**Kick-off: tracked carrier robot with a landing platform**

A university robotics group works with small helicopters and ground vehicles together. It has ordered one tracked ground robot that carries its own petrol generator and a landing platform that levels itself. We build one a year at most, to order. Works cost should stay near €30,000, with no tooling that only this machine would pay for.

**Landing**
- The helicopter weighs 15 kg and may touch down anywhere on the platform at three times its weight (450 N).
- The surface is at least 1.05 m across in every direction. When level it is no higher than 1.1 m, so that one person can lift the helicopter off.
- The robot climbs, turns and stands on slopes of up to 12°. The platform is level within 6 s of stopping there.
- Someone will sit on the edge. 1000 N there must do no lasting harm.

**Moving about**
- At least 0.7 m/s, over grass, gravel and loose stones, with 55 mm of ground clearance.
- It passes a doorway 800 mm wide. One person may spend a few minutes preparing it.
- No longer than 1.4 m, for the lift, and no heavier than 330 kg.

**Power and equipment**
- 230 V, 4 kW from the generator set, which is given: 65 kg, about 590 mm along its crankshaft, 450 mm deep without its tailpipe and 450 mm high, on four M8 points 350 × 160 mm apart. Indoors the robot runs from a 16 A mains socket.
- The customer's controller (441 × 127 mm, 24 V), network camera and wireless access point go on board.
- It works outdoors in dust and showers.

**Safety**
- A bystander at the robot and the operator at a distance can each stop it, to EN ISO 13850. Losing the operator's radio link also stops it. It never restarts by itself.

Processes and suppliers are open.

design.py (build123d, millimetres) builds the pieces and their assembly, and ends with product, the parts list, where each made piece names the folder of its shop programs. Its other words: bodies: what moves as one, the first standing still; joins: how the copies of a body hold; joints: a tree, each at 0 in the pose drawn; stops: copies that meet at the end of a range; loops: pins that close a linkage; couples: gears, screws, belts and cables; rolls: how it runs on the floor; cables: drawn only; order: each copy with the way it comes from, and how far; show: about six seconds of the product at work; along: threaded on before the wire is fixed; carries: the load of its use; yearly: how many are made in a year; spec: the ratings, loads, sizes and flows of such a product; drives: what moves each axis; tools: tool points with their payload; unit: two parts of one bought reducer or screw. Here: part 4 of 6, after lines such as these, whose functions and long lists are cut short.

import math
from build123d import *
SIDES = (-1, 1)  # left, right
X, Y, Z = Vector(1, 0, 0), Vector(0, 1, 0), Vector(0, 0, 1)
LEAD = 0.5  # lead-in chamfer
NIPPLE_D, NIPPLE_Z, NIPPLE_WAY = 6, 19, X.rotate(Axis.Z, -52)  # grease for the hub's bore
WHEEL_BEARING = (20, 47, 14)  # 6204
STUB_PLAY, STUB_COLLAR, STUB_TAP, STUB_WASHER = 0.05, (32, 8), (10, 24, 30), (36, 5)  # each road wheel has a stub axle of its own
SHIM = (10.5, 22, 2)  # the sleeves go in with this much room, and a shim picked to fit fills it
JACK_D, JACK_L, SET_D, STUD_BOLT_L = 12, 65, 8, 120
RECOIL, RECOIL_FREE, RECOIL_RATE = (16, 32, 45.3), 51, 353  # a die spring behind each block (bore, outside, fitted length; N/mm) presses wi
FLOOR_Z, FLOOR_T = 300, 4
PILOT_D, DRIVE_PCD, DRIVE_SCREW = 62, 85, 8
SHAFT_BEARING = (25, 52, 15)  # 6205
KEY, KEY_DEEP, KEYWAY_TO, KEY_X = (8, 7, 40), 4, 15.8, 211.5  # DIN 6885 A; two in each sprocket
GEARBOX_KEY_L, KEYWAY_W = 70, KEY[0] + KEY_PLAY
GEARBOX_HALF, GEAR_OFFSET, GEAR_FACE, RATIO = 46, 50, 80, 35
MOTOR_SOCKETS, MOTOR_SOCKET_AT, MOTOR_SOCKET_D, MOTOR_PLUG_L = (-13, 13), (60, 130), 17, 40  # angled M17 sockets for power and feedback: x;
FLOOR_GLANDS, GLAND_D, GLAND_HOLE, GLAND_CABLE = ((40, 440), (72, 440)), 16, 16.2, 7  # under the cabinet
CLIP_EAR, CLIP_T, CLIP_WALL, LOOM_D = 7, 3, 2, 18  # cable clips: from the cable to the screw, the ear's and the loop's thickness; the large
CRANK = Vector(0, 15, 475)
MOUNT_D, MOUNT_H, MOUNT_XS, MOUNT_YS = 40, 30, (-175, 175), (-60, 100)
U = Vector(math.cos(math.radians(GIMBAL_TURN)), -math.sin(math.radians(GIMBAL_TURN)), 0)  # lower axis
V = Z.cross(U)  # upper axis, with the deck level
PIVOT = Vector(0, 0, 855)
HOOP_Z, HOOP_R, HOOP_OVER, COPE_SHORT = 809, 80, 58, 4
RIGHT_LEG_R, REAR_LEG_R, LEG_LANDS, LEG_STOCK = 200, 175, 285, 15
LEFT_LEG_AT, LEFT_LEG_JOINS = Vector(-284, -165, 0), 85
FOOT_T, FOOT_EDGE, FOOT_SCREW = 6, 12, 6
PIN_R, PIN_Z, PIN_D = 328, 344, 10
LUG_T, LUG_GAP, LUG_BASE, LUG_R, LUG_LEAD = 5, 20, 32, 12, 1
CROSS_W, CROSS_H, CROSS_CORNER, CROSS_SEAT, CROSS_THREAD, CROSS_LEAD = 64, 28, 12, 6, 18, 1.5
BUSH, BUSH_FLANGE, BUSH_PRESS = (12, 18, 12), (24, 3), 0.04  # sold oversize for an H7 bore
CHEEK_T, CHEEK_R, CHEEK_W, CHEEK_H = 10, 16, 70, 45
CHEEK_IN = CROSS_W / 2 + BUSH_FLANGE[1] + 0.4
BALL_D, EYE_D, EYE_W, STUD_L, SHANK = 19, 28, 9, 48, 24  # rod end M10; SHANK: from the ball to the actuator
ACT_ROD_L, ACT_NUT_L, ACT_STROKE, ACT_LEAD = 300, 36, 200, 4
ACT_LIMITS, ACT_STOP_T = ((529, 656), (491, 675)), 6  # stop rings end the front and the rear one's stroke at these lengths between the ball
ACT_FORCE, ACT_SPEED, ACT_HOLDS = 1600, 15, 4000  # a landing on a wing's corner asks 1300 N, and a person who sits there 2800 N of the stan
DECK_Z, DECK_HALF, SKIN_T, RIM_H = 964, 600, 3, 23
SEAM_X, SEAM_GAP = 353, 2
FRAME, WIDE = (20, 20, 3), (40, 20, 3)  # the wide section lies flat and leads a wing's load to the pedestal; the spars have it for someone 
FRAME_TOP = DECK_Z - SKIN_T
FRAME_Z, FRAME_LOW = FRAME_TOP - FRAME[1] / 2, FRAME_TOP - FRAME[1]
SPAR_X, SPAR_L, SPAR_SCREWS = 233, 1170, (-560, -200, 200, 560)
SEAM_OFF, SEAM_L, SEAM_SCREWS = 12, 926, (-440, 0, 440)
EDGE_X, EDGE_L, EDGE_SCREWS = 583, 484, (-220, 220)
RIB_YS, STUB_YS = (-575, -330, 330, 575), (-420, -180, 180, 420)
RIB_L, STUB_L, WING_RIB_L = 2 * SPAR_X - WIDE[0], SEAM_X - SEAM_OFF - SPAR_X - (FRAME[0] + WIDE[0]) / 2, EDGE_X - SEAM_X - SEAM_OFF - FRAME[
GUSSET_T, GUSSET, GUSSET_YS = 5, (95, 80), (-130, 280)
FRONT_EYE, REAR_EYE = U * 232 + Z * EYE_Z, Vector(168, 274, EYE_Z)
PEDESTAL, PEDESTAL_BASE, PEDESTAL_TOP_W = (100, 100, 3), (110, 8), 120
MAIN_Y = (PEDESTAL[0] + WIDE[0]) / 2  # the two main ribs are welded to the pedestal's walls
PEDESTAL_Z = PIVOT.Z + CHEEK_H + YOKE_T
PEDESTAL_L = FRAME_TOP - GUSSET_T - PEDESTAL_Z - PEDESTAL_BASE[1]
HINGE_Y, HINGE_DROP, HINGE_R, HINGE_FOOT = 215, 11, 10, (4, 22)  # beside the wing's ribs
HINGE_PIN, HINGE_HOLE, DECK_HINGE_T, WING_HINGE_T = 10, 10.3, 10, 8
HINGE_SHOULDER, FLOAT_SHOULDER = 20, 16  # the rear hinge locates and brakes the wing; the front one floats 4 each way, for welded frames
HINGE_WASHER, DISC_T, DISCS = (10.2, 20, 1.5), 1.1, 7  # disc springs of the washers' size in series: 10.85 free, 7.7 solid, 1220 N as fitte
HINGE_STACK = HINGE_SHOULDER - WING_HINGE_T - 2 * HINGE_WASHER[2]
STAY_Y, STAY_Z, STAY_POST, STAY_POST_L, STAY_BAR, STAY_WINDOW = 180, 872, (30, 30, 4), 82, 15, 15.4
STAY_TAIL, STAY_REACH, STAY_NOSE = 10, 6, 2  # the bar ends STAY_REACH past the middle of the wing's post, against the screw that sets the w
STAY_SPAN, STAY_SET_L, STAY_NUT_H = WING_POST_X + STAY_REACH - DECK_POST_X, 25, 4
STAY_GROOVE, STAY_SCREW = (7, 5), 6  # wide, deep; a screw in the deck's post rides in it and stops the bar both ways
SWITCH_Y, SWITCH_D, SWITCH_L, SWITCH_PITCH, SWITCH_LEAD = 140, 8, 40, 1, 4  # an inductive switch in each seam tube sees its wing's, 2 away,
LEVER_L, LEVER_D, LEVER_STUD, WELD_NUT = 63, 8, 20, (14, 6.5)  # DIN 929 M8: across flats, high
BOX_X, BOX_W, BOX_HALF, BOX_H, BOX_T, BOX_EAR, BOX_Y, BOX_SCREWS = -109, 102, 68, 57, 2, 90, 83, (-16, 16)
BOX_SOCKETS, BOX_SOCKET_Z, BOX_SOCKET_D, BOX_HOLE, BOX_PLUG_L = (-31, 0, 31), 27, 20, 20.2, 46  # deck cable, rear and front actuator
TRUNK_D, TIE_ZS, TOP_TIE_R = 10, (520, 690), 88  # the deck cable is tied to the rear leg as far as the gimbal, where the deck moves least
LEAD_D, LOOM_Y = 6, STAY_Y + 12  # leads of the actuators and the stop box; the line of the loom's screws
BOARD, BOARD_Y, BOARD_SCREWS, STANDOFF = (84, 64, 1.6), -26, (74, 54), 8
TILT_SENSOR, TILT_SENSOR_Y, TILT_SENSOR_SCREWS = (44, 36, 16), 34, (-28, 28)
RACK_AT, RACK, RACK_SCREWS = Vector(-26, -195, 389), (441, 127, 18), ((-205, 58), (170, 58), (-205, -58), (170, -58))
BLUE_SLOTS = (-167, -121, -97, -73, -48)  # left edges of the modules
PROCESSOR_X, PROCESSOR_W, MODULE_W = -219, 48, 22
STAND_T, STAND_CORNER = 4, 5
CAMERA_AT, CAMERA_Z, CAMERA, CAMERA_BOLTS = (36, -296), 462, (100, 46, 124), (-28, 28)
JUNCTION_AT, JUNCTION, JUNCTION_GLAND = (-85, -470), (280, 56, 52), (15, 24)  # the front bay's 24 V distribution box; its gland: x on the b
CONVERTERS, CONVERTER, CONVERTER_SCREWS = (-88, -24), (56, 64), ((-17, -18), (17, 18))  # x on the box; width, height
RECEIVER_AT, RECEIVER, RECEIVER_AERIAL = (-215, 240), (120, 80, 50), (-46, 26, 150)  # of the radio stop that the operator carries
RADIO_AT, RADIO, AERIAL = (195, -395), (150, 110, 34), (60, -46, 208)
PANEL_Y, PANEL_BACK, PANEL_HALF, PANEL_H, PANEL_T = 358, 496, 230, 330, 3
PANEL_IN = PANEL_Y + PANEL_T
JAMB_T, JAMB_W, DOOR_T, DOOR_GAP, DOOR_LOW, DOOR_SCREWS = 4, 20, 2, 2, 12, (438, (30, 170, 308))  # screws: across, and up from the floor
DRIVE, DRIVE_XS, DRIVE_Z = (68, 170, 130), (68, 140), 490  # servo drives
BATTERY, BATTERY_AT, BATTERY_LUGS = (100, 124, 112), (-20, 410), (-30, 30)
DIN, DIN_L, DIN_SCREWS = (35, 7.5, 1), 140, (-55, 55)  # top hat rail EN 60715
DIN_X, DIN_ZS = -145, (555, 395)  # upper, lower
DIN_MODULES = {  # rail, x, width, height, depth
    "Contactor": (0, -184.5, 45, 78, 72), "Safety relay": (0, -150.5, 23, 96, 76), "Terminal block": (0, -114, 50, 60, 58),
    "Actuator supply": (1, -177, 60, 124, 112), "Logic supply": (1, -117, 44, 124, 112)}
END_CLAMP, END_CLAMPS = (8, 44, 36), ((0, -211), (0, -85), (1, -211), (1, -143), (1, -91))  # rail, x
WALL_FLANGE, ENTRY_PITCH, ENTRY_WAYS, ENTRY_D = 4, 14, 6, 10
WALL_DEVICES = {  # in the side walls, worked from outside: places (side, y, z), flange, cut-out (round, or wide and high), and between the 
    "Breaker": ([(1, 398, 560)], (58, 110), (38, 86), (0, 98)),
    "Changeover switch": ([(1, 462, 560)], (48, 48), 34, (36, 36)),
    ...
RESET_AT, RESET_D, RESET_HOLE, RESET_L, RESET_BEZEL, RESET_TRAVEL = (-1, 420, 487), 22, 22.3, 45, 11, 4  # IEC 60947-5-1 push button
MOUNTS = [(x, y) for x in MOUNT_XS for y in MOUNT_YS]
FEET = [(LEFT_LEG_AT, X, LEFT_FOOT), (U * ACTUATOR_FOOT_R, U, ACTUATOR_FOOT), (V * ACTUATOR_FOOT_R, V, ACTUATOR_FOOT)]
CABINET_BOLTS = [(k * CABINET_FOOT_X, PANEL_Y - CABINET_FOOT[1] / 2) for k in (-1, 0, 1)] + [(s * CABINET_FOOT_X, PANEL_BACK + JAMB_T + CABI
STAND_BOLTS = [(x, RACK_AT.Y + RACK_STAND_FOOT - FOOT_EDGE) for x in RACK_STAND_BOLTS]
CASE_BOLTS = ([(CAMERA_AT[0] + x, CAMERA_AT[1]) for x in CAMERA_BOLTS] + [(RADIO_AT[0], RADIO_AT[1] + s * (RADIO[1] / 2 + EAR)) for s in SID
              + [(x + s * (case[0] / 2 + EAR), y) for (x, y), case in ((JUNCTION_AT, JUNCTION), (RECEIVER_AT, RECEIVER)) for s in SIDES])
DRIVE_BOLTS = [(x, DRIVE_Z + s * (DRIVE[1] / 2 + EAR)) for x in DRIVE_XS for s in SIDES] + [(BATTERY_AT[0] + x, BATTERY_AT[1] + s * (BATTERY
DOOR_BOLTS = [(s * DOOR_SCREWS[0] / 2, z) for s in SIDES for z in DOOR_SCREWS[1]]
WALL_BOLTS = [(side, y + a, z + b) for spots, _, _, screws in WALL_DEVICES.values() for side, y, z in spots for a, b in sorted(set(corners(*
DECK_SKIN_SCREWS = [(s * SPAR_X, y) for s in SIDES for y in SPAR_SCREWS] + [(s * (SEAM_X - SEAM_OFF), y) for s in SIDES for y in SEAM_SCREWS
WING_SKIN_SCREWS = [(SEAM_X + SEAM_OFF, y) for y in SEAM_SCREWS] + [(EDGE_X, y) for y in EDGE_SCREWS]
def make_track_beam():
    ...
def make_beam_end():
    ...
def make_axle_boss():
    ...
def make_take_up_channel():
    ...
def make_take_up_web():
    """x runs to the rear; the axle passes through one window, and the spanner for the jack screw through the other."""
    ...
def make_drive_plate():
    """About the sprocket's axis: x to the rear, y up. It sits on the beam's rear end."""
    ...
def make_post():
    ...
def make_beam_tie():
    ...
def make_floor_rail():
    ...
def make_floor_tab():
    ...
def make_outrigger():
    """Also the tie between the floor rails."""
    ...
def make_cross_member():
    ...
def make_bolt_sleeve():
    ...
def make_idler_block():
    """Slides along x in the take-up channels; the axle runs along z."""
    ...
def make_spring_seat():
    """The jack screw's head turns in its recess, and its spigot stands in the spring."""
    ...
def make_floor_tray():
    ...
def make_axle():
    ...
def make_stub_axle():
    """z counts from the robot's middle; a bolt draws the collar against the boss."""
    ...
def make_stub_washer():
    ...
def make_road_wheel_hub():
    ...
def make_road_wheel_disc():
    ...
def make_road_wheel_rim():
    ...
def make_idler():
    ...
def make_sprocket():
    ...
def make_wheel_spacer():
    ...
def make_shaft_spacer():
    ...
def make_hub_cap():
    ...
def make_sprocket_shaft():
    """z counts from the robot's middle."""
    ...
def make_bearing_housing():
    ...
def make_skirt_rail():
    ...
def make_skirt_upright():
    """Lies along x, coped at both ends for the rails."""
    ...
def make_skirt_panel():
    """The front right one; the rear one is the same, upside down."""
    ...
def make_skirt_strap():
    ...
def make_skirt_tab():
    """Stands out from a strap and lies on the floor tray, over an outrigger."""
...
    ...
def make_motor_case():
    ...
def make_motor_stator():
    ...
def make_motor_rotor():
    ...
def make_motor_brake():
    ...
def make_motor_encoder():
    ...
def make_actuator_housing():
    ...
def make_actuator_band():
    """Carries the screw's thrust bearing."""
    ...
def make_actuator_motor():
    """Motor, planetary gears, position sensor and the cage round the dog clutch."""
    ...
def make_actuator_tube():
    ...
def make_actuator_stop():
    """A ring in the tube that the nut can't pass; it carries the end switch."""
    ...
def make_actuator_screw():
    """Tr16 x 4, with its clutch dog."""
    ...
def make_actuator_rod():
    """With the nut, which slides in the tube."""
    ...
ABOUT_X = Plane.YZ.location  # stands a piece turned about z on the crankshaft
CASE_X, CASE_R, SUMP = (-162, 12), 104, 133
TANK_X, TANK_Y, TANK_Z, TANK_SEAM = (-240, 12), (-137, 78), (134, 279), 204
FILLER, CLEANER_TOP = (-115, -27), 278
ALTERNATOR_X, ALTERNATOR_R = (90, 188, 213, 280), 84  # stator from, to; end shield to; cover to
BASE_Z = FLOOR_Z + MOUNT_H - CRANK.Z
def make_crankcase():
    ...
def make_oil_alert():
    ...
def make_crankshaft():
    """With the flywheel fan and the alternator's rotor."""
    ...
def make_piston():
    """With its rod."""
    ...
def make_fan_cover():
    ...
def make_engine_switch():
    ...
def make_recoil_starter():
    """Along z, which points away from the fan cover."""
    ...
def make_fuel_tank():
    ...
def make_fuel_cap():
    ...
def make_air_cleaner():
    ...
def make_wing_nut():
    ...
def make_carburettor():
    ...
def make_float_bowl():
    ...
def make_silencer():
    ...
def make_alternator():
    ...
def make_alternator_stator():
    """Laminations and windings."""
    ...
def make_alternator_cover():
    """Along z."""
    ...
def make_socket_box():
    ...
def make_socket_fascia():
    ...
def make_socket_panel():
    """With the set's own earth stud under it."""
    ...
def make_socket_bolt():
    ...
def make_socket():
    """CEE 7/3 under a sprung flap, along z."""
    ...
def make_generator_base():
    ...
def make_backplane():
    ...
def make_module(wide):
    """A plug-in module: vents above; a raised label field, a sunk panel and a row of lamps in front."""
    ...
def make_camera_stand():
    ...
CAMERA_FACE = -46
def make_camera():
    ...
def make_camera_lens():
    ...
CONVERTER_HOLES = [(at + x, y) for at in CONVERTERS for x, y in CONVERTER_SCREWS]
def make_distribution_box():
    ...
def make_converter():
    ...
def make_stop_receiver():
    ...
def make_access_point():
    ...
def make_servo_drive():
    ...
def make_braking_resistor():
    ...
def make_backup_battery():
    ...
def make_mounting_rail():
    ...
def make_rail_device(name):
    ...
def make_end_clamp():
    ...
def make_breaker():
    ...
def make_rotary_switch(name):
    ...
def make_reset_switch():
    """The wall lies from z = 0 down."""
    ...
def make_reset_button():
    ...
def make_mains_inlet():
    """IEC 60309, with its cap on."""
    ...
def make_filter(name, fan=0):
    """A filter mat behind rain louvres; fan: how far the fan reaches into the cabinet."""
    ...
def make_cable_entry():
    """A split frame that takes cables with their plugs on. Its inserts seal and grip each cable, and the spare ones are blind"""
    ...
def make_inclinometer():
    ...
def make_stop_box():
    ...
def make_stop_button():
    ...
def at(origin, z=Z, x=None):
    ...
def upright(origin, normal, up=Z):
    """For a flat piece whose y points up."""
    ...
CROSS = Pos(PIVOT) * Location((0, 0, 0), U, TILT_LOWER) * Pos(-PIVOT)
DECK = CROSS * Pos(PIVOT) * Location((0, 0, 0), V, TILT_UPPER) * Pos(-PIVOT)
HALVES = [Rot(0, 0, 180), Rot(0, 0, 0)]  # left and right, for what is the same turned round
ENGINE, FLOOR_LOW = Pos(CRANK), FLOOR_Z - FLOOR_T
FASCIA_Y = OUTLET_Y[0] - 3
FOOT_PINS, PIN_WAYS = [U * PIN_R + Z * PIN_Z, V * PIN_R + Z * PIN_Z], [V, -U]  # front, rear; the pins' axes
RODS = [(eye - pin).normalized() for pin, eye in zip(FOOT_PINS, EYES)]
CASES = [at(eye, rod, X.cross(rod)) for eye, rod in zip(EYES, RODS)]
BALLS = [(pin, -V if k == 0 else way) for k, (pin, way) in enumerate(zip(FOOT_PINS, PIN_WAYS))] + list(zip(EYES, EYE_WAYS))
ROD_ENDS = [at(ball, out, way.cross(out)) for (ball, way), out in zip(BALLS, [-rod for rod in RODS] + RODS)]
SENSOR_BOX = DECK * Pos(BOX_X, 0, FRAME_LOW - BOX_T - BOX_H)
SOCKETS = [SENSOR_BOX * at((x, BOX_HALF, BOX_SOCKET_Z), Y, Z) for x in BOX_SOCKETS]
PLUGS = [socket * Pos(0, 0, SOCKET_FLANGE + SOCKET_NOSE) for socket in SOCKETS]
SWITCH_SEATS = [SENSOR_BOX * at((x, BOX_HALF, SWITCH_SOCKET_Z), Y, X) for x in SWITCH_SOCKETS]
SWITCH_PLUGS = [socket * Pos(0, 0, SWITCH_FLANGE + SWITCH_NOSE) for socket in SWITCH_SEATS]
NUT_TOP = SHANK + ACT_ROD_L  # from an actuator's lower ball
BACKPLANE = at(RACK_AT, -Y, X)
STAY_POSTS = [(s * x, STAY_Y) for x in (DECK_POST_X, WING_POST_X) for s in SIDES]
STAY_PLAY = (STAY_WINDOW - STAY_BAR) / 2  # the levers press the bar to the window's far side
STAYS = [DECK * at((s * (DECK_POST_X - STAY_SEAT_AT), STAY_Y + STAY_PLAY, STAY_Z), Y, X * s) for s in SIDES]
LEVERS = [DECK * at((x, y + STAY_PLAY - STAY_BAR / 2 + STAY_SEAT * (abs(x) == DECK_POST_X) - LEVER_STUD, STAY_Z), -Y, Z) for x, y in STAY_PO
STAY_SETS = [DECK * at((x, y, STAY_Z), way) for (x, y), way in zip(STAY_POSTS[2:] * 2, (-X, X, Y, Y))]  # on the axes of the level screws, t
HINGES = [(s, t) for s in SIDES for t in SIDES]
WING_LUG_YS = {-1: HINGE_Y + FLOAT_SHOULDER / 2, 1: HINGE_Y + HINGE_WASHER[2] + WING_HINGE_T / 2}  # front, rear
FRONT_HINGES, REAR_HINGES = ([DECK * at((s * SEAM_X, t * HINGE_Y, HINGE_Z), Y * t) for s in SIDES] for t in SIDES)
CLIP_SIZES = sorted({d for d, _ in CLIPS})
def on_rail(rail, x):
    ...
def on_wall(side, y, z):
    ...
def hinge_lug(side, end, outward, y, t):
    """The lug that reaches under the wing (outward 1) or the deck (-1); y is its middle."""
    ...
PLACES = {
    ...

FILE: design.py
    "Fuel cap": [ENGINE * Pos(*FILLER, TANK_Z[1] + 9)],
    "Air cleaner nut": [ENGINE * Pos(-205, 210, CLEANER_TOP)],
    "Alternator stator": [ENGINE * ABOUT_X],
    "Alternator cover": [ENGINE * ABOUT_X * Pos(0, 0, ALTERNATOR_X[2])],
    "Socket": [ENGINE * upright((x, FASCIA_Y - 2, 169), -Y) for x in (99, 171)],
    "Socket box bolt": [ENGINE * upright((x, FASCIA_Y, 103), -Y) for x in (74, 192)],
    "Right leg": [upright((0, 0, 0), U.cross(Z))],
    "Rear leg": [upright((0, 0, 0), V.cross(Z))],
    "Left leg": [upright(U * LEFT_LEG_JOINS, LEFT_LEG_X.cross(Z))],
    "Tube plug": [at(Z * HOOP_Z - U * HOOP_OVER, -U)],
    "Cable tie": [at(V * REAR_LEG_R + Z * z, Z, U) for z in TIE_ZS] + [at(V * TOP_TIE_R + Z * HOOP_Z, V, U)],
    "Left foot": [at(spot + Z * FLOOR_Z, Z, way) for spot, way, _ in FEET[:1]],
    "Actuator foot": [at(spot + Z * FLOOR_Z, Z, way) for spot, way, _ in FEET[1:]],
    "Foot lug": [upright(pin + way * s * LUG_GAP / 2, way * s) for pin, way in zip(FOOT_PINS, PIN_WAYS) for s in SIDES],
    "Pivot lug": [upright(PIVOT + U * s * CHEEK_IN, U * s) for s in SIDES],
    "Pivot bush": [at(PIVOT + U * s * CHEEK_IN, U * -s) for s in SIDES] + [DECK * at(PIVOT + V * s * CHEEK_IN, V * -s) for s in SIDES],
    "Gimbal cross": [CROSS * at(PIVOT, Z, U)],
    "Pivot screw": [CROSS * at(PIVOT + way * s * (CROSS_W / 2 - CROSS_SEAT), way * s) for way in (U, V) for s in SIDES],
    "Yoke cheek": [DECK * upright(PIVOT + V * s * CHEEK_IN, V * s, -Z) for s in SIDES],
    "Yoke plate": [DECK * at(PIVOT + Z * CHEEK_H, Z, U)],
    "Yoke screw": [DECK * at((x, y, PIVOT.Z + CHEEK_H), -Z) for x, y in YOKE_HOLES],
    "Pedestal base": [DECK * Pos(0, 0, PEDESTAL_Z)],
    "Pedestal": [DECK * at((0, 0, PEDESTAL_Z + PEDESTAL_BASE[1] + PEDESTAL_L / 2), Y, Z)],
    "Pedestal top": [DECK * Pos(0, 0, FRAME_TOP - GUSSET_T)],
    "Gusset": [DECK * Pos(RIB_L / 2 - GUSSET[0] / 2, y, FRAME_TOP - GUSSET_T) for y in GUSSET_YS],
    "Deck lug": [DECK * upright(eye + way * s * LUG_GAP / 2, way * s, -Z) for eye, way in zip((FRONT_EYE, REAR_EYE), PIN_WAYS) for s in SIDES],
    "Deck spar": [DECK * at((s * SPAR_X, 0, FRAME_Z), Z, Y) for s in SIDES],
    "Deck rib": [DECK * at((0, y, FRAME_Z), -Z, -X) for y in RIB_YS],
    **{name: [DECK * Pos(0, y, FRAME_Z)] for name, y in (("Front main rib", -MAIN_Y), ("Rear main rib", MAIN_Y), ("Stay rib", STAY_Y))},
    "Deck stub": [DECK * at((s * (SPAR_X + WIDE[0] / 2 + STUB_L / 2), y, FRAME_Z), -Z, X) for s in SIDES for y in STUB_YS],
    **{name: [DECK * at((s * (SEAM_X + t * SEAM_OFF), 0, FRAME_Z), Z, Y) for s in SIDES] for name, t in zip(("Seam tube", "Wing seam tube"), SIDES)},
    "Wing switch": [DECK * at((s * SEAM_X, SWITCH_Y, FRAME_Z), X * s) for s in SIDES],
    "Switch nut": [DECK * at((s * (SEAM_X - SEAM_OFF - FRAME[0] / 2), SWITCH_Y, FRAME_Z), X * -s, Y) for s in SIDES],
    "Wing edge": [DECK * at((s * EDGE_X, 0, FRAME_Z), Z, Y) for s in SIDES],
    "Wing rib": [DECK * at((s * (EDGE_X - FRAME[0] / 2 - WING_RIB_L / 2), t * STAY_Y, FRAME_Z), -Z, X) for s in SIDES for t in SIDES],
    "Deck hinge lug": [hinge_lug(s, t, -1, HINGE_Y - DECK_HINGE_T / 2, DECK_HINGE_T) for s, t in HINGES],
    "Wing hinge lug": [hinge_lug(s, t, 1, WING_LUG_YS[t], WING_HINGE_T) for s, t in HINGES],
    "Hinge washer": [seat * Pos(0, 0, z) for seat in REAR_HINGES for z in (0, HINGE_WASHER[2] + WING_HINGE_T)],
    "Hinge spring": [seat * Pos(0, 0, HINGE_SHOULDER - HINGE_STACK) for seat in REAR_HINGES],
    "Hinge screw": REAR_HINGES,
    "Float screw": FRONT_HINGES,
    "Stay post": [DECK * at((x, y, FRAME_LOW - STAY_POST_L / 2), -X, -Z) for x, y in STAY_POSTS[:2]],
    "Wing post": [DECK * at((x, y, FRAME_LOW - STAY_POST_L / 2), X * -s, -Z) for (x, y), s in zip(STAY_POSTS[2:], SIDES)],
    "Weld nut": [DECK * at((x, y - STAY_POST[0] / 2, STAY_Z), -Y) for x, y in STAY_POSTS] + [axis * Pos(0, 0, STAY_POST[0] / 2) for axis in STAY_SETS],
    "Clamping lever": LEVERS[:2],
    "Wing lever": LEVERS[2:],
    "Level screw": [axis * Pos(0, 0, STAY_REACH + STAY_SET_L) for axis in STAY_SETS[:2]],
    "Backing screw": [axis * Pos(0, 0, STAY_PLAY + STAY_BAR / 2 + STAY_SET_L) for axis in STAY_SETS[2:]],
    "Stay nut": [axis * Pos(0, 0, STAY_POST[0] / 2 + WELD_NUT[1]) for axis in STAY_SETS],
    "Stay bar": STAYS,
    "Stay screw": [DECK * at((x, y + STAY_POST[0] / 2, STAY_Z), Y) for x, y in STAY_POSTS[:2]],
    "Deck skin": [DECK * Pos(0, 0, FRAME_TOP)],
    "Wing skin": [DECK * half * Pos(0, 0, FRAME_TOP) for half in HALVES],
    "Skin screw": [DECK * half * Pos(x, y, DECK_Z - 0.04) for half in HALVES for x, y in WING_SKIN_SCREWS] + [DECK * Pos(x, y, DECK_Z - 0.04) for x, y in DECK_SKIN_SCREWS],
    **{name: CASES for name in ("Actuator housing", "Actuator band", "Actuator motor", "Actuator tube", "Actuator screw")},
    "Actuator rod": [at(pin, rod) for pin, rod in zip(FOOT_PINS, RODS)],
    "Actuator stop": [case * Pos(0, 0, z) for case, (short, long) in zip(CASES, ACT_LIMITS) for z in (NUT_TOP - short, NUT_TOP - ACT_NUT_L - long - ACT_STOP_T)],
    "Rod end": ROD_ENDS,
    "Rod end nut": [end * Pos(0, 0, -SHANK) for end in ROD_ENDS],
    "Rod end ball": [at(ball, way) for ball, way in BALLS],
    "Actuator pin": [at(ball + way * (LUG_GAP / 2 + LUG_T), -way) for ball, way in BALLS],
    "Pin nut": [at(ball + way * (LUG_GAP / 2 + LUG_T), way) for ball, way in BALLS],
    "Sensor box": [SENSOR_BOX],
    "Sensor lid": [SENSOR_BOX * Pos(0, 0, BOX_H)],
    "Deck socket": SOCKETS[:1],
    "Deck plug": PLUGS[:1],
    "Actuator socket": SOCKETS[1:],
    "Actuator plug": PLUGS[1:],
    "Socket nut": [socket * at(Z * -BOX_T, -Z, X) for socket in SOCKETS],
    "Switch socket": SWITCH_SEATS,
    "Switch plug": SWITCH_PLUGS,
    "Switch socket nut": [socket * at(Z * -BOX_T, -Z, X) for socket in SWITCH_SEATS],
    "Standoff": [SENSOR_BOX * Pos(x, y, BOX_T) for x, y in BOARD_HOLES],
    "Actuator board": [SENSOR_BOX * Pos(0, BOARD_Y, BOX_T + STANDOFF)],
    "Board screw": [SENSOR_BOX * at((x, y, z), way) for z, way in ((0, -Z), (BOX_T + STANDOFF + BOARD[2], Z)) for x, y in BOARD_HOLES],
    "Inclinometer": [SENSOR_BOX * Pos(0, TILT_SENSOR_Y, BOX_T)],
    "Box screw": [SENSOR_BOX * at((x, y, 0), -Z) for x, y in TILT_SENSOR_HOLES] + [SENSOR_BOX * at((x, y, BOX_H - BOX_T), -Z) for x, y in EAR_HOLES],
    "Controller stand": [upright((0, RACK_AT.Y, FLOOR_Z), Y)],
    "Stand screw": [Pos(x, y, FLOOR_Z + STAND_T) for x, y in STAND_BOLTS],
    "Backplane": [BACKPLANE],
    "Processor": [BACKPLANE * Pos(PROCESSOR_X, 0, RACK[2])],
    "Module": [BACKPLANE * Pos(x, 0, RACK[2]) for x in BLUE_SLOTS],
    "Backplane screw": [BACKPLANE * Pos(x, y, 4) for x, y in RACK_SCREWS],
    "Camera stand": [Pos(*CAMERA_AT, FLOOR_Z)],
    "Camera": [Pos(*CAMERA_AT, CAMERA_Z)],
    "Camera lens": [at((CAMERA_AT[0], CAMERA_AT[1] + CAMERA_FACE, CAMERA_Z), -Y)],
    "Distribution box": [Pos(*JUNCTION_AT, FLOOR_Z)],
    "Converter": [Pos(JUNCTION_AT[0] + x, JUNCTION_AT[1], FLOOR_Z + JUNCTION[2]) for x in CONVERTERS],
    "Converter screw": [Pos(JUNCTION_AT[0] + x, JUNCTION_AT[1] + y, FLOOR_Z + JUNCTION[2] + 3) for x, y in CONVERTER_HOLES],
    "Stop receiver": [Pos(*RECEIVER_AT, FLOOR_Z)],
    "Access point": [Pos(*RADIO_AT, FLOOR_Z)],
    "Case screw": [Pos(x, y, FLOOR_Z + 3) for x, y in CASE_BOLTS],
    "Drive panel": [upright((0, PANEL_Y, FLOOR_Z), Y)],
    "Cabinet frame": [upright((0, PANEL_BACK, FLOOR_Z), Y)],
    "Cabinet roof": [Pos(0, (PANEL_Y + PANEL_BACK + JAMB_T) / 2, FLOOR_Z + PANEL_H)],
    "Cabinet foot": [Pos(x, y, FLOOR_Z) for x, y in CABINET_BOLTS],
    "Cabinet door": [upright((0, PANEL_BACK + JAMB_T, FLOOR_Z), Y)],
    "Door screw": [at((x, PANEL_BACK + JAMB_T + DOOR_T, FLOOR_Z + z), Y) for x, z in DOOR_BOLTS],
    **{name: [on_wall(*spot) for spot in spots] for name, (spots, *_) in WALL_DEVICES.items()},
    "Wall screw": [on_wall(*spot) * Pos(0, 0, WALL_FLANGE) for spot in WALL_BOLTS],
    **{name: [on_wall(*RESET_AT)] for name in ("Reset switch", "Reset button")},
    "Reset nut": [on_wall(*RESET_AT) * at(Z * -PANEL_T, -Z, X)],
    "Servo drive": [upright((x, PANEL_IN, DRIVE_Z), Y) for x in DRIVE_XS],
    "Backup battery": [upright((BATTERY_AT[0], PANEL_IN, BATTERY_AT[1]), Y)],
    "Drive screw": [at((x, PANEL_IN + 3, z), Y) for x, z in DRIVE_BOLTS],
    "End clamp": [on_rail(*spot) for spot in END_CLAMPS],
    "Mounting rail": [on_rail(rail, DIN_X) for rail in (0, 1)],
    "Rail screw": [on_rail(rail, DIN_X) * Pos(x, 0, DIN[2]) for rail in (0, 1) for x in DIN_SCREWS],
    **{name: [on_rail(rail, x)] for name, (rail, x, *_) in DIN_MODULES.items()},
}


def copies(name, piece):
    return [place * piece for place in PLACES[name]]


if __name__ == "__main__":
    assembly = Compound(children=[
        *copies("Track beam", make_track_beam()),  # Track beam
        *copies("Beam end", make_beam_end()),  # Beam end
        *copies("Axle boss", make_axle_boss()),  # Axle boss
        *copies("Take-up channel", make_take_up_channel()),  # Take-up channel
        *copies("Take-up web", make_take_up_web()),  # Take-up web
        *copies("Drive plate", make_drive_plate()),  # Drive plate
        *copies("Post", make_post()),  # Post
        *copies("Beam tie", make_beam_tie()),  # Beam tie
        *copies("Floor rail", make_floor_rail()),  # Floor rail
        *copies("Outrigger", make_outrigger()),  # Outrigger
        *copies("Floor tab", make_floor_tab()),  # Floor tab
        *copies("Cross member", make_cross_member()),  # Cross member
        *copies("Bolt sleeve", make_bolt_sleeve()),  # Bolt sleeve
        *copies("Sleeve shim", make_ring(*SHIM)),  # Sleeve shim
        *copies("Stud", make_stud()),  # Stud
        *copies("Stud nut", make_nut(10, 8.4, 3)),  # Stud nut
        *copies("Idler block", make_idler_block()),  # Idler block
        *copies("Recoil spring", make_recoil_spring()),  # Recoil spring
        *copies("Spring seat", make_spring_seat()),  # Spring seat
        *copies("Jack screw", make_hexagon_bolt(JACK_D, JACK_L)),  # Jack screw
        *copies("Jack nut", make_nut(JACK_D, 10.8)),  # Jack nut
        *copies("Axle", make_axle()),  # Axle
        *copies("Axle set screw", make_set_screw(SET_D, 10)),  # Axle set screw
        *copies("Stub axle", make_stub_axle()),  # Stub axle
        *copies("Stub washer", make_stub_washer()),  # Stub washer
        *copies("Stub bolt", make_hexagon_bolt(STUB_TAP[0], 25)),  # Stub bolt
        *copies("Idler", make_idler()),  # Idler
        *copies("Road wheel hub", make_road_wheel_hub()),  # Road wheel hub
        *copies("Road wheel disc", make_road_wheel_disc()),  # Road wheel disc
        *copies("Road wheel rim", make_road_wheel_rim()),  # Road wheel rim
        *copies("Wheel bearing inner", make_inner_ring(WHEEL_BEARING)),  # Wheel bearing inner
        *copies("Wheel bearing outer", make_outer_ring(WHEEL_BEARING)),  # Wheel bearing outer
        *copies("Wheel spacer", make_wheel_spacer()),  # Wheel spacer
        *copies("Axle washer", make_ring(8.4, 24, 2)),  # Axle washer
        *copies("Axle screw", make_button_screw(8, 16)),  # Axle screw

        *copies("Hub cap", make_hub_cap()),  # Hub cap
        *copies("Track", make_track()),  # Track
        *copies("Sprocket", make_sprocket()),  # Sprocket
        *copies("Grease nipple", make_grease_nipple()),  # Grease nipple
        *copies("Sprocket shaft", make_sprocket_shaft()),  # Sprocket shaft
        *copies("Key", make_key(KEY[2])),  # Key
        *copies("Gearbox key", make_key(GEARBOX_KEY_L)),  # Gearbox key
        *copies("Sprocket washer", make_ring(10.5, 30, 2.5)),  # Sprocket washer
        *copies("Sprocket screw", make_button_screw(10, 25)),  # Sprocket screw
        *copies("Bearing housing", make_bearing_housing()),  # Bearing housing
        *copies("Shaft bearing inner", make_inner_ring(SHAFT_BEARING)),  # Shaft bearing inner
        *copies("Shaft bearing outer", make_outer_ring(SHAFT_BEARING)),  # Shaft bearing outer
        *copies("Shaft spacer", make_shaft_spacer()),  # Shaft spacer
        *copies("Circlip", make_circlip()),  # Circlip
        *copies("Housing screw", make_cap_screw(DRIVE_SCREW, 30)),  # Housing screw
        *copies("Gearbox case", make_gearbox_case()),  # Gearbox case
        *copies("Gearbox output", make_gearbox_output()),  # Gearbox output
        *copies("Gearbox input", make_gearbox_input()),  # Gearbox input
        *copies("Motor case", make_motor_case()),  # Motor case
        *copies("Motor stator", make_motor_stator()),  # Motor stator
        *copies("Motor rotor", make_motor_rotor()),  # Motor rotor
        *copies("Motor brake", make_motor_brake()),  # Motor brake
        *copies("Motor encoder", make_motor_encoder()),  # Motor encoder
        *copies("Motor screw", make_cap_screw(6, 20)),  # Motor screw
        *copies("Motor plug", make_plug(MOTOR_SOCKET_D, MOTOR_PLUG_L)),  # Motor plug
        *copies("Floor tray", make_floor_tray()),  # Floor tray
        *copies("Floor screw", make_button_screw(FOOT_SCREW, 12)),  # Floor screw
        *copies("Foot screw", make_button_screw(FOOT_SCREW, 20)),  # Foot screw
        *copies("Foot nut", make_nut(FOOT_SCREW, 5.2, 1.8)),  # Foot nut
        *copies("Earth stud", make_hexagon_bolt(6, 16)),  # Earth stud
        *copies("Ring terminal", make_ring_terminal()),  # Ring terminal
        *copies("Earth nut", make_nut(6, 5.2, 1.8)),  # Earth nut
        *copies("Grommet", make_grommet()),  # Grommet
        *copies("Gland", make_gland()),  # Gland
        *copies("Gland nut", make_thin_nut(GLAND_D, 22, 5)),  # Gland nut
        *copies("Braking resistor", make_braking_resistor()),  # Braking resistor
        *copies("Resistor screw", make_button_screw(4, 8)),  # Resistor screw
        *copies("Cable clip 4", make_cable_clip(SWITCH_LEAD)),  # Cable clip 4
        *copies("Cable clip 6", make_cable_clip(LEAD_D)),  # Cable clip 6
        *copies("Cable clip 10", make_cable_clip(TRUNK_D)),  # Cable clip 10
        *copies("Cable clip 12", make_cable_clip(2 * LEAD_D)),  # Cable clip 12
        *copies("Cable clip 18", make_cable_clip(LOOM_D)),  # Cable clip 18
        *copies("Clip screw", make_button_screw(4, 8)),  # Clip screw
        *copies("Skirt rail", make_skirt_rail()),  # Skirt rail
        *copies("Skirt upright", make_skirt_upright()),  # Skirt upright
        *copies("Skirt panel", make_skirt_panel()),  # Skirt panel
        *copies("Skirt strap", make_skirt_strap()),  # Skirt strap
        *copies("Skirt tab", make_skirt_tab()),  # Skirt tab
        *copies("Nose tab", make_nose_tab()),  # Nose tab
        *copies("Skirt bolt", make_hexagon_bolt(FOOT_SCREW, 20)),  # Skirt bolt
        *copies("Stop plate", make_stop_plate()),  # Stop plate
        *copies("Stop box", make_stop_box()),  # Stop box
        *copies("Stop button", make_stop_button()),  # Stop button
        *copies("Stop screw", make_button_screw(4, 12)),  # Stop screw
        *copies("Mount foot", make_mount_foot()),  # Mount foot
        *copies("Mount rubber", make_mount_rubber()),  # Mount rubber
        *copies("Mount top", make_mount_top()),  # Mount top
        *copies("Mount nut", make_nut(8, 6.8, 2.4)),  # Mount nut
        *copies("Generator base", make_generator_base()),  # Generator base
        *copies("Crankcase", make_crankcase()),  # Crankcase
        *copies("Crankshaft", make_crankshaft()),  # Crankshaft
        *copies("Piston", make_piston()),  # Piston
        *copies("Fan cover", make_fan_cover()),  # Fan cover
        *copies("Engine switch", make_engine_switch()),  # Engine switch
        *copies("Fuel tank", make_fuel_tank()),  # Fuel tank
        *copies("Air cleaner", make_air_cleaner()),  # Air cleaner
        *copies("Carburettor", make_carburettor()),  # Carburettor
        *copies("Float bowl", make_float_bowl()),  # Float bowl
        *copies("Silencer", make_silencer()),  # Silencer
        *copies("Alternator", make_alternator()),  # Alternator
        *copies("Socket box", make_socket_box()),  # Socket box
        *copies("Socket fascia", make_socket_fascia()),  # Socket fascia
        *copies("Socket panel", make_socket_panel()),  # Socket panel
        *copies("Oil alert", make_oil_alert()),  # Oil alert
        *copies("Recoil starter", make_recoil_starter()),  # Recoil starter
        *copies("Fuel cap", make_fuel_cap()),  # Fuel cap
        *copies("Air cleaner nut", make_wing_nut()),  # Air cleaner nut
        *copies("Alternator stator", make_alternator_stator()),  # Alternator stator
        *copies("Alternator cover", make_alternator_cover()),  # Alternator cover
        *copies("Socket", make_socket()),  # Socket
        *copies("Socket box bolt", make_socket_bolt()),  # Socket box bolt
        *copies("Right leg", make_right_leg()),  # Right leg
        *copies("Rear leg", make_rear_leg()),  # Rear leg
        *copies("Left leg", make_left_leg()),  # Left leg
        *copies("Tube plug", make_tube_plug()),  # Tube plug
        *copies("Cable tie", make_cable_tie()),  # Cable tie
        *copies("Left foot", make_left_foot()),  # Left foot
        *copies("Actuator foot", make_actuator_foot()),  # Actuator foot
        *copies("Foot lug", make_foot_lug()),  # Foot lug
        *copies("Pivot lug", make_pivot_lug()),  # Pivot lug
        *copies("Pivot bush", make_pivot_bush()),  # Pivot bush
        *copies("Gimbal cross", make_gimbal_cross()),  # Gimbal cross
        *copies("Pivot screw", make_shoulder_screw(BUSH[0], 20)),  # Pivot screw
        *copies("Yoke cheek", make_yoke_cheek()),  # Yoke cheek
        *copies("Yoke plate", make_yoke_plate()),  # Yoke plate
        *copies("Yoke screw", make_cap_screw(6, 16)),  # Yoke screw
        *copies("Pedestal base", make_pedestal_base()),  # Pedestal base
        *copies("Pedestal", make_pedestal()),  # Pedestal
        *copies("Pedestal top", make_pedestal_top()),  # Pedestal top
        *copies("Gusset", make_gusset()),  # Gusset
        *copies("Deck lug", make_deck_lug()),  # Deck lug
        *copies("Deck spar", make_deck_spar()),  # Deck spar
        *copies("Deck rib", make_deck_rib()),  # Deck rib
        *copies("Front main rib", make_front_main_rib()),  # Front main rib
        *copies("Rear main rib", make_rear_main_rib()),  # Rear main rib
        *copies("Stay rib", make_stay_rib()),  # Stay rib
        *copies("Deck stub", make_deck_stub()),  # Deck stub
        *copies("Seam tube", make_seam_tube()),  # Seam tube
        *copies("Wing seam tube", make_wing_seam_tube()),  # Wing seam tube
        *copies("Wing switch", make_wing_switch()),  # Wing switch
        *copies("Switch nut", make_thin_nut(SWITCH_D, 13, 4)),  # Switch nut
        *copies("Wing edge", make_wing_edge()),  # Wing edge
        *copies("Wing rib", make_wing_rib()),  # Wing rib
        *copies("Deck hinge lug", make_deck_hinge_lug()),  # Deck hinge lug
        *copies("Wing hinge lug", make_wing_hinge_lug()),  # Wing hinge lug
        *copies("Hinge washer", make_ring(*HINGE_WASHER)),  # Hinge washer
        *copies("Hinge spring", make_disc_springs()),  # Hinge spring
        *copies("Hinge screw", make_shoulder_screw(HINGE_PIN, HINGE_SHOULDER)),  # Hinge screw
        *copies("Float screw", make_shoulder_screw(HINGE_PIN, FLOAT_SHOULDER)),  # Float screw
        *copies("Stay post", make_stay_post()),  # Stay post
        *copies("Wing post", make_wing_post()),  # Wing post
        *copies("Weld nut", make_weld_nut()),  # Weld nut
        *copies("Clamping lever", make_clamping_lever(cone=True)),  # Clamping lever
        *copies("Wing lever", make_clamping_lever(cone=False)),  # Wing lever
        *copies("Level screw", make_set_screw(LEVER_D, STAY_SET_L)),  # Level screw
        *copies("Backing screw", make_set_screw(LEVER_D, STAY_SET_L)),  # Backing screw
        *copies("Stay nut", make_nut(LEVER_D, STAY_NUT_H)),  # Stay nut
        *copies("Stay bar", make_stay_bar()),  # Stay bar
        *copies("Stay screw", make_button_screw(STAY_SCREW, 12)),  # Stay screw
        *copies("Deck skin", make_deck_skin()),  # Deck skin
        *copies("Wing skin", make_wing_skin()),  # Wing skin
        *copies("Skin screw", make_skin_screw()),  # Skin screw
        *copies("Actuator housing", make_actuator_housing()),  # Actuator housing
        *copies("Actuator band", make_actuator_band()),  # Actuator band
        *copies("Actuator motor", make_actuator_motor()),  # Actuator motor
        *copies("Actuator tube", make_actuator_tube()),  # Actuator tube
        *copies("Actuator screw", make_actuator_screw()),  # Actuator screw
        *copies("Actuator rod", make_actuator_rod()),  # Actuator rod
        *copies("Actuator stop", make_actuator_stop()),  # Actuator stop
        *copies("Rod end", make_rod_end()),  # Rod end
        *copies("Rod end nut", make_nut(10, 5)),  # Rod end nut
        *copies("Rod end ball", make_rod_end_ball()),  # Rod end ball
        *copies("Actuator pin", make_shoulder_screw(PIN_D, LUG_GAP + 2 * LUG_T)),  # Actuator pin
        *copies("Pin nut", make_nut(8, 6.8, 2.4)),  # Pin nut
        *copies("Sensor box", make_sensor_box()),  # Sensor box
        *copies("Sensor lid", make_sensor_lid()),  # Sensor lid
        *copies("Deck socket", make_box_socket()),  # Deck socket
        *copies("Deck plug", make_plug(BOX_SOCKET_D, BOX_PLUG_L)),  # Deck plug
        *copies("Actuator socket", make_box_socket()),  # Actuator socket
        *copies("Actuator plug", make_plug(BOX_SOCKET_D, BOX_PLUG_L)),  # Actuator plug
        *copies("Socket nut", make_thin_nut(BOX_SOCKET_D, 24, 3)),  # Socket nut
        *copies("Switch socket", make_switch_socket()),  # Switch socket
        *copies("Switch plug", make_switch_plug()),  # Switch plug
        *copies("Switch socket nut", make_thin_nut(SWITCH_D, 10, 3)),  # Switch socket nut
        *copies("Standoff", make_standoff()),  # Standoff
        *copies("Actuator board", make_actuator_board()),  # Actuator board
        *copies("Board screw", make_cap_screw(3, 5)),  # Board screw
        *copies("Inclinometer", make_inclinometer()),  # Inclinometer
        *copies("Box screw", make_button_screw(3, 8)),  # Box screw
        *copies("Controller stand", make_controller_stand()),  # Controller stand
        *copies("Stand screw", make_button_screw(4, 8)),  # Stand screw
        *copies("Backplane", make_backplane()),  # Backplane
        *copies("Processor", make_module(PROCESSOR_W)),  # Processor
        *copies("Module", make_module(MODULE_W)),  # Module
        *copies("Backplane screw", make_button_screw(4, 8)),  # Backplane screw
        *copies("Camera stand", make_camera_stand()),  # Camera stand
        *copies("Camera", make_camera()),  # Camera
        *copies("Camera lens", make_camera_lens()),  # Camera lens
        *copies("Distribution box", make_distribution_box()),  # Distribution box
        *copies("Converter", make_converter()),  # Converter
        *copies("Converter screw", make_button_screw(4, 8)),  # Converter screw
        *copies("Stop receiver", make_stop_receiver()),  # Stop receiver
        *copies("Access point", make_access_point()),  # Access point
        *copies("Case screw", make_button_screw(4, 6)),  # Case screw
        *copies("Drive panel", make_drive_panel()),  # Drive panel
        *copies("Cabinet frame", make_cabinet_frame()),  # Cabinet frame
        *copies("Cabinet roof", make_cabinet_roof()),  # Cabinet roof
        *copies("Cabinet foot", make_cabinet_foot()),  # Cabinet foot
        *copies("Cabinet door", make_cabinet_door()),  # Cabinet door
        *copies("Door screw", make_button_screw(4, 8)),  # Door screw
        *copies("Breaker", make_breaker()),  # Breaker
        *copies("Changeover switch", make_rotary_switch("Changeover switch")),  # Changeover switch
        *copies("Isolator", make_rotary_switch("Isolator")),  # Isolator
        *copies("Reset switch", make_reset_switch()),  # Reset switch
        *copies("Reset button", make_reset_button()),  # Reset button
        *copies("Reset nut", make_thin_nut(RESET_D, 27, 4)),  # Reset nut
        *copies("Mains inlet", make_mains_inlet()),  # Mains inlet
        *copies("Filter fan", make_filter("Filter fan", 25)),  # Filter fan
        *copies("Outlet filter", make_filter("Outlet filter")),  # Outlet filter
        *copies("Cable entry", make_cable_entry()),  # Cable entry
        *copies("Wall screw", make_button_screw(4, 8)),  # Wall screw
        *copies("Servo drive", make_servo_drive()),  # Servo drive
        *copies("Backup battery", make_backup_battery()),  # Backup battery
        *copies("Drive screw", make_button_screw(4, 8)),  # Drive screw
        *copies("Mounting rail", make_mounting_rail()),  # Mounting rail
        *copies("Rail screw", make_button_screw(4, 6)),  # Rail screw
        *copies("End clamp", make_end_clamp()),  # End clamp
        *copies("Contactor", make_rail_device("Contactor")),  # Contactor
        *copies("Safety relay", make_rail_device("Safety relay")),  # Safety relay
        *copies("Terminal block", make_rail_device("Terminal block")),  # Terminal block
        *copies("Actuator supply", make_rail_device("Actuator supply")),  # Actuator supply
        *copies("Logic supply", make_rail_device("Logic supply")),  # Logic supply
    ])


# ---- The product

def of(name, *numbers):
    """Names of a piece's copies: those numbered, or all."""
    return [f"{name}-{k}" for k in numbers or range(1, len(PLACES[name]) + 1)]


def every(*names):
    return [copy for name in names for copy in of(name)]


def each(number, *names):
    return [f"{name}-{number}" for name in names]


def xyz(vector):
    return [round(c, 4) for c in Vector(vector)]


def made(material, finish, *names):
    return {name: {"folder": name.lower().replace(" ", "_").replace("-", "_"), "material": material, "finish": finish} for name in names}


def unit(bought, *parts):
    """The parts of one bought unit: name, material, finish, grams and, if it has any, threads."""
    return {name: {"bought": bought, "material": material, "finish": finish, "grams": grams, **({"threads": threads[0]} if threads else {})} for name, material, finish, grams, *threads in parts}


def thread(d, start, way, length, male=False, pitch=None):
    return {"male": male, "d": d, "pitch": pitch or PITCH[d], "from": xyz(start), "to": xyz(Vector(start) + way * length)}


def fine_thread(start, way, length, male=False):
    """M8 x 1, of the wing switches and their sockets."""
    return thread(SWITCH_D, start, way, length, male, SWITCH_PITCH)


def shoulder_screw(name, d, length, grams):
    m, threaded = SHOULDER_SCREWS[d][:2]
    return unit(f"shoulder screw {d} x {length}, M{m}, ISO 7379, 12.9", (name, "alloy steel 12.9", "blackened steel", grams, [thread(m, (0, 0, 0), -Z, threaded, True)]))


def box_connector(name, rating):
    nose = thread(BOX_SOCKET_D, Z * SOCKET_FLANGE, Z, SOCKET_NOSE, True)
    return {**unit(f"keyed panel socket M20 x 1, {rating}, IP67", (f"{name} socket", "zinc die casting", "nickel", 22, [thread(BOX_SOCKET_D, (0, 0, 0), -Z, 7, True), nose])),
            **unit(f"keyed cable plug M20 x 1, {rating}, IP67", (f"{name} plug", "zinc die casting", "nickel", 45, [thread(BOX_SOCKET_D, (0, 0, 0), -Z, PLUG_THREAD)]))}


PLUG_THREAD = SOCKET_NOSE - 1 - LEAD
STEEL, S355, ALLOY = "mild steel S235", "structural steel S355", "aluminium 5052-H32"
BLACK, GREY, FRAME_GREY = "#1c1c1e paint", "#8c979c paint", "#64676b paint"
PIECES = {
    **made(STEEL, BLACK, "Track beam", "Beam end", "Axle boss", "Drive plate", "Post", "Beam tie", "Floor rail", "Outrigger", "Floor tab", "Cross member", "Bolt sleeve",
           "Road wheel hub", "Road wheel disc", "Road wheel rim", "Skirt rail", "Skirt upright", "Skirt strap", "Skirt tab", "Nose tab", "Stop plate", "Yoke cheek", "Yoke plate"),
    **made(STEEL, GREY, "Floor tray", "Left foot", "Actuator foot", "Foot lug", "Pivot lug"),
    **made(STEEL, FRAME_GREY, "Pedestal base"),
    **made(S355, BLACK, "Take-up channel", "Take-up web"),
    **made(S355, GREY, "Right leg", "Rear leg", "Left leg"),
    **made(S355, FRAME_GREY, "Pedestal", "Pedestal top", "Gusset", "Deck lug", "Deck spar", "Deck rib", "Front main rib", "Rear main rib", "Stay rib", "Deck stub", "Seam tube", "Wing seam tube", "Wing edge", "Wing rib",
           "Deck hinge lug", "Wing hinge lug", "Stay post", "Wing post"),
    **made(STEEL, "blackened steel", "Idler block", "Spring seat", "Bearing housing", "Gimbal cross", "Wheel spacer", "Shaft spacer"),
    **made(STEEL, "zinc steel", "Stub washer", "Drive panel", "Cabinet frame", "Cabinet roof", "Cabinet foot", "Controller stand"),
    **made("steel C45", "zinc steel", "Stub axle", "Stay bar"),
    **made("alloy steel 42CrMo4", "zinc steel", "Axle"),
    **made("steel C45", "blackened steel", "Sprocket shaft"),
    **made("steel DC01", BLACK, "Skirt panel"),
    **made("cast iron", "#2a2928 paint", "Idler"),
    **made("steel C45", "#2a2928 paint", "Sprocket"),
    **made("aluminium 6061-T6", BLACK, "Hub cap"),
    **made(ALLOY, "#8f9498 paint", "Deck skin", "Wing skin"),
    **made(ALLOY, "aluminium", "Sensor box", "Sensor lid", "Cabinet door"),
    **made("FR4", "green", "Actuator board"),
    **{name: {"bought": standard} for name, standard in {
        "Stud": f"ROD M10x{STUD_BOLT_L}", "Stud nut": "ISO7040 M10", "Jack screw": f"ISO4017 M{JACK_D}x{JACK_L}", "Jack nut": f"ISO4032 M{JACK_D}", "Axle set screw": "ISO4026 M8x10",
        "Wheel bearing inner": "BEARING 6204", "Wheel bearing outer": "BEARING 6204", "Shaft bearing inner": "BEARING 6205", "Shaft bearing outer": "BEARING 6205",
        "Axle screw": "ISO7380 M8x16", "Sprocket screw": "ISO7380 M10x25", "Housing screw": "ISO4762 M8x30", "Motor screw": "ISO4762 M6x20", "Floor screw": "ISO7380 M6x12",
        "Foot screw": "ISO7380 M6x20", "Foot nut": "ISO7040 M6", "Earth stud": "ISO4017 M6x16", "Earth nut": "ISO7040 M6",
        "Stub bolt": "ISO4017 M10x25", "Skirt bolt": "ISO4017 M6x20", "Stop screw": "ISO7380 M4x12", "Mount nut": "ISO7040 M8", "Yoke screw": "ISO4762 M6x16", "Stay screw": "ISO7380 M6x12", "Skin screw": "ISO10642 M3x8",
        "Rod end nut": "ISO4035 M10", "Pin nut": "ISO7040 M8", "Board screw": "ISO4762 M3x5", "Box screw": "ISO7380 M3x8", "Stand screw": "ISO7380 M4x8", "Backplane screw": "ISO7380 M4x8",
        "Case screw": "ISO7380 M4x6", "Drive screw": "ISO7380 M4x8", "Resistor screw": "ISO7380 M4x8", "Door screw": "ISO7380 M4x8", "Wall screw": "ISO7380 M4x8", "Rail screw": "ISO7380 M4x6",
        "Clip screw": "ISO7380 M4x8", "Converter screw": "ISO7380 M4x8", "Level screw": f"ISO4026 M8x{STAY_SET_L}", "Backing screw": f"ISO4026 M8x{STAY_SET_L}", "Stay nut": "ISO4035 M8"}.items()},
    **shoulder_screw("Pivot screw", BUSH[0], 20, 40), **shoulder_screw("Actuator pin", PIN_D, 30, 33), **shoulder_screw("Hinge screw", HINGE_PIN, HINGE_SHOULDER, 26), **shoulder_screw("Float screw", HINGE_PIN, FLOAT_SHOULDER, 24),
    **unit("shim washer 10.5 x 22 x 2, picked from a set of 0.5 to 3.5 thick", ("Sleeve shim", "steel", "zinc steel", 4.6)),
    **unit(f"die spring ISO 10243 extra heavy, {RECOIL[1]} x {RECOIL[0]}, free length {RECOIL_FREE}, {RECOIL_RATE} N/mm, fitted at {RECOIL[2]}", ("Recoil spring", "spring steel", "yellow paint", 140)),
    **unit("large washer ISO 7093 M8, 8.4 x 24 x 2", ("Axle washer", "steel", "zinc steel", 6)),
    **unit("large washer ISO 7093 M10, 10.5 x 30 x 2.5", ("Sprocket washer", "steel", "zinc steel", 12)),
    **unit("parallel key DIN6885 A 8 x 7 x 40, steel C45", ("Key", "steel C45", "bright steel", 17)),
    **unit("parallel key DIN6885 A 8 x 7 x 70, steel C45", ("Gearbox key", "steel C45", "bright steel", 30)),
    **unit("grease nipple DIN 71412 A, M6", ("Grease nipple", "brass", "brass", 3, [thread(NIPPLE_D, (0, 0, 0), -Z, 5.5, True)])),
    **unit("thrust washer 10.2 x 20 x 1.5, bronze", ("Hinge washer", "phosphor bronze", "bronze", 3)),
    **unit(f"stack of {DISCS} disc springs DIN 2093 A, 20 x 10.2 x 1.1, in series, free length 10.85, 1220 N fitted at {HINGE_STACK:g}", ("Hinge spring", "spring steel", "blackened spring steel", 14)),
    **unit("shaft circlip DIN 471 25 x 1.2, groove 23.9 x 1.3", ("Circlip", "spring steel", "blackened spring steel", 2)),
    **unit("flanged sintered bush 12 x 18 x 12, flange 24 x 3", ("Pivot bush", "sintered bronze", "bronze", 15)),
    **unit("brass pillar M3 x 8, tapped through", ("Standoff", "brass", "brass", 1.4, [thread(3, (0, 0, 0), Z, STANDOFF)])),
    **unit("rubber grommet for a 44 mm hole, 44 x 38, 4 mm panel", ("Grommet", "rubber", "black rubber", 6)),
    **unit("nylon strain-relief gland, M16 x 1.5, for cables of 4.5 to 10 mm", ("Gland", "pa6", "grey plastic", 6, [thread(GLAND_D, (0, 0, 0), -Z, 10, True)])),
    **unit("locknut M16 x 1.5, nylon", ("Gland nut", "pa6", "grey plastic", 1.3, [thread(GLAND_D, (0, 0, 0), Z, 5)])),
    **{f"Cable clip {d}": {"bought": f"heat-stabilised nylon cable clip, {d} mm, for an M4 screw", "material": "pa66", "finish": "black plastic", "grams": round(0.6 + d / 10, 1)} for d in CLIP_SIZES},
    **unit("keyed servo plug M17 x 1, IP67, on the motor's lead", ("Motor plug", "zinc die casting", "nickel", 45, [thread(MOTOR_SOCKET_D, (0, 0, 0), -Z, PLUG_THREAD)])),
    **box_connector("Deck", "16 poles, 24 V 5 A"), **box_connector("Actuator", "5 poles, 24 V 10 A"),
    **unit("locknut M20 x 1, brass", ("Socket nut", "brass", "nickel", 4, [thread(BOX_SOCKET_D, (0, 0, 0), Z, 3)])),
    **unit("inductive proximity switch M8 x 1 x 40, 24 V, PNP, normally open, range 4 mm, IP67, with lead", ("Wing switch", "brass", "nickel", 12, [fine_thread((0, 0, 0), -Z, SWITCH_L - 6, True)])),
    **unit("locknut M8 x 1, brass, 13 across", ("Switch nut", "brass", "nickel", 3, [fine_thread((0, 0, 0), Z, 4)])),
    **unit("keyed panel socket M8 x 1, 3 poles, 24 V 3 A, IP67", ("Switch socket", "brass", "nickel", 5, [fine_thread((0, 0, 0), -Z, 7, True), fine_thread(Z * SWITCH_FLANGE, Z, SWITCH_NOSE, True)])),
    **unit("keyed cable plug M8 x 1, 3 poles, 24 V 3 A, IP67", ("Switch plug", "brass", "nickel", 7, [fine_thread((0, 0, 0), -Z, SWITCH_NOSE - 1)])),
    **unit("locknut M8 x 1, brass, 10 across", ("Switch socket nut", "brass", "nickel", 1, [fine_thread((0, 0, 0), Z, 3)])),
    **unit("locknut M22 x 1, nylon", ("Reset nut", "pa6", "black plastic", 1.2, [thread(RESET_D, (0, 0, 0), Z, 4)])),
    **unit("black nylon tie for outdoor use, 4.8 wide, 200 long", ("Cable tie", "pa66", "black plastic", 1.5)),
    **unit("bare tinned ring lug for an M6 stud and 2.5 mm2 wire", ("Ring terminal", "copper, tinned", "tin", 1.2)),
    **unit("hexagon weld nut DIN 929 M8", ("Weld nut", STEEL, FRAME_GREY, 6, [thread(LEVER_D, (0, 0, 0), Z, WELD_NUT[1])])),
    **unit("ribbed plug for round tube 25 x 4", ("Tube plug", "HDPE", "grey plastic", 3)),
    **unit("adjustable clamping lever M8 x 20, steel stud with a cone point, lever 63 mm", ("Clamping lever", "zinc die casting", "black paint", 82, [thread(LEVER_D, (0, 0, 0), -Z, LEVER_STUD - LEVER_D / 2, True)])),
    **unit("adjustable clamping lever M8 x 20, steel stud with a flat point, lever 63 mm", ("Wing lever", "zinc die casting", "black paint", 82, [thread(LEVER_D, (0, 0, 0), -Z, LEVER_STUD, True)])),
    **unit("rubber buffer mount 40 x 30 M8, two studs 23 mm", ("Mount foot", "zinc steel", "zinc steel", 28, [thread(8, (0, 0, 0), -Z, 23, True)]),
           ("Mount rubber", "rubber, 55 shore a", "black rubber", 37), ("Mount top", "zinc steel", "zinc steel", 28, [thread(8, (0, 0, MOUNT_H), Z, 23, True)])),
    **unit("rod end M10, male, bore 10, 14 kN, necked ball for 22 degrees of tilt", ("Rod end", "zinc steel", "chrome", 37, [thread(10, (0, 0, -STUD_L), Z, 30, True)]), ("Rod end ball", "bearing steel", "chrome", 19)),
    **unit("rubber track belt 160 x 60 x 33, steel cored", ("Track", "rubber NR", "#6e6a63 rubber", 11000)),
    **unit("right-angle hypoid gearbox 35:1, 130 N m, hollow shaft 25, sealed",
           ("Gearbox case", "aluminium", "#b4b7b8 paint", 2800, [thread(DRIVE_SCREW, (s * GEARBOX_HALF, y, z), X * -s, 16) for s, y, z in GEARBOX_HOLES] + [thread(6, (x, -GEAR_FACE, GEAR_OFFSET + z), Y, 12) for x, z in MOTOR_HOLES]),
           ("Gearbox output", "steel", "steel", 1600), ("Gearbox input", "steel", "steel", 400)),
    **unit("brushless servomotor 230 V 1 kW, 3.2 N m, 9.6 N m peak, 3000 rpm, 5 A, with 24 V spring brake and encoder",
           ("Motor case", "aluminium", "black paint", 950, [thread(MOTOR_SOCKET_D, (x, *MOTOR_SOCKET_AT), Z, SOCKET_NOSE, True) for x in MOTOR_SOCKETS]), ("Motor stator", "copper", "copper", 1400),
           ("Motor rotor", "steel", "steel", 1000), ("Motor brake", "steel", "steel", 650), ("Motor encoder", "plastic", "black plastic", 100)),
    **unit(f"in-line electric linear actuator 24 V 2.5 A, {ACT_FORCE} N, {ACT_SPEED} mm/s, stroke {ACT_STROKE}, planetary gearbox, self-locking lead screw that holds {ACT_HOLDS} N, set stops with end switches, absolute 0 to 5 V position sensor",
           ("Actuator housing", "aluminium", "black paint", 400, [thread(10, (0, 0, -SHANK), -Z, STUD_L + 2 - SHANK)]), ("Actuator band", "aluminium", "aluminium", 200), ("Actuator motor", "steel", "steel", 1100),
           ("Actuator stop", "aluminium", "aluminium", 30), ("Actuator tube", "stainless steel 304", "chrome", 1100),
           ("Actuator screw", "steel", "steel", 450), ("Actuator rod", "stainless steel 304", "chrome", 550, [thread(10, (0, 0, SHANK), Z, STUD_L + 2 - SHANK)])),
    **unit("petrol generator set 230 V 4 kW, 270 cc engine, without its carrying frame",
           ("Generator base", "steel", "black paint", 3500, [thread(8, (x, y - CRANK.Y, BASE_Z), Z, -SUMP - BASE_Z) for x, y in MOUNTS]), ("Crankcase", "aluminium", "aluminium", 12500), ("Crankshaft", "steel", "steel", 16500),
           ("Piston", "aluminium", "aluminium", 600), ("Fan cover", "steel", "black paint", 1300), ("Engine switch", "plastic", "#d8281e plastic", 30), ("Oil alert", "plastic", "black plastic", 15), ("Recoil starter", "steel", "black paint", 1100),
           ("Fuel tank", "steel", "#c4121a paint", 6000), ("Fuel cap", "steel", "chrome", 80), ("Air cleaner", "plastic", "#262626 plastic", 900), ("Air cleaner nut", "brass", "brass", 10),
           ("Carburettor", "zinc", "zinc", 450), ("Float bowl", "brass", "brass", 80), ("Silencer", "steel", "zinc steel", 3200), ("Alternator", "aluminium", "aluminium", 4000),
           ("Alternator stator", "copper", "copper", 12000), ("Alternator cover", "plastic", "#55575a plastic", 350), ("Socket box", "steel", "#a8222a paint", 1700), ("Socket fascia", "steel", "#3a3a3c paint", 150),
           ("Socket panel", "plastic", "white plastic", 40), ("Socket", "plastic", "black plastic", 50), ("Socket box bolt", "steel", "zinc steel", 15)),
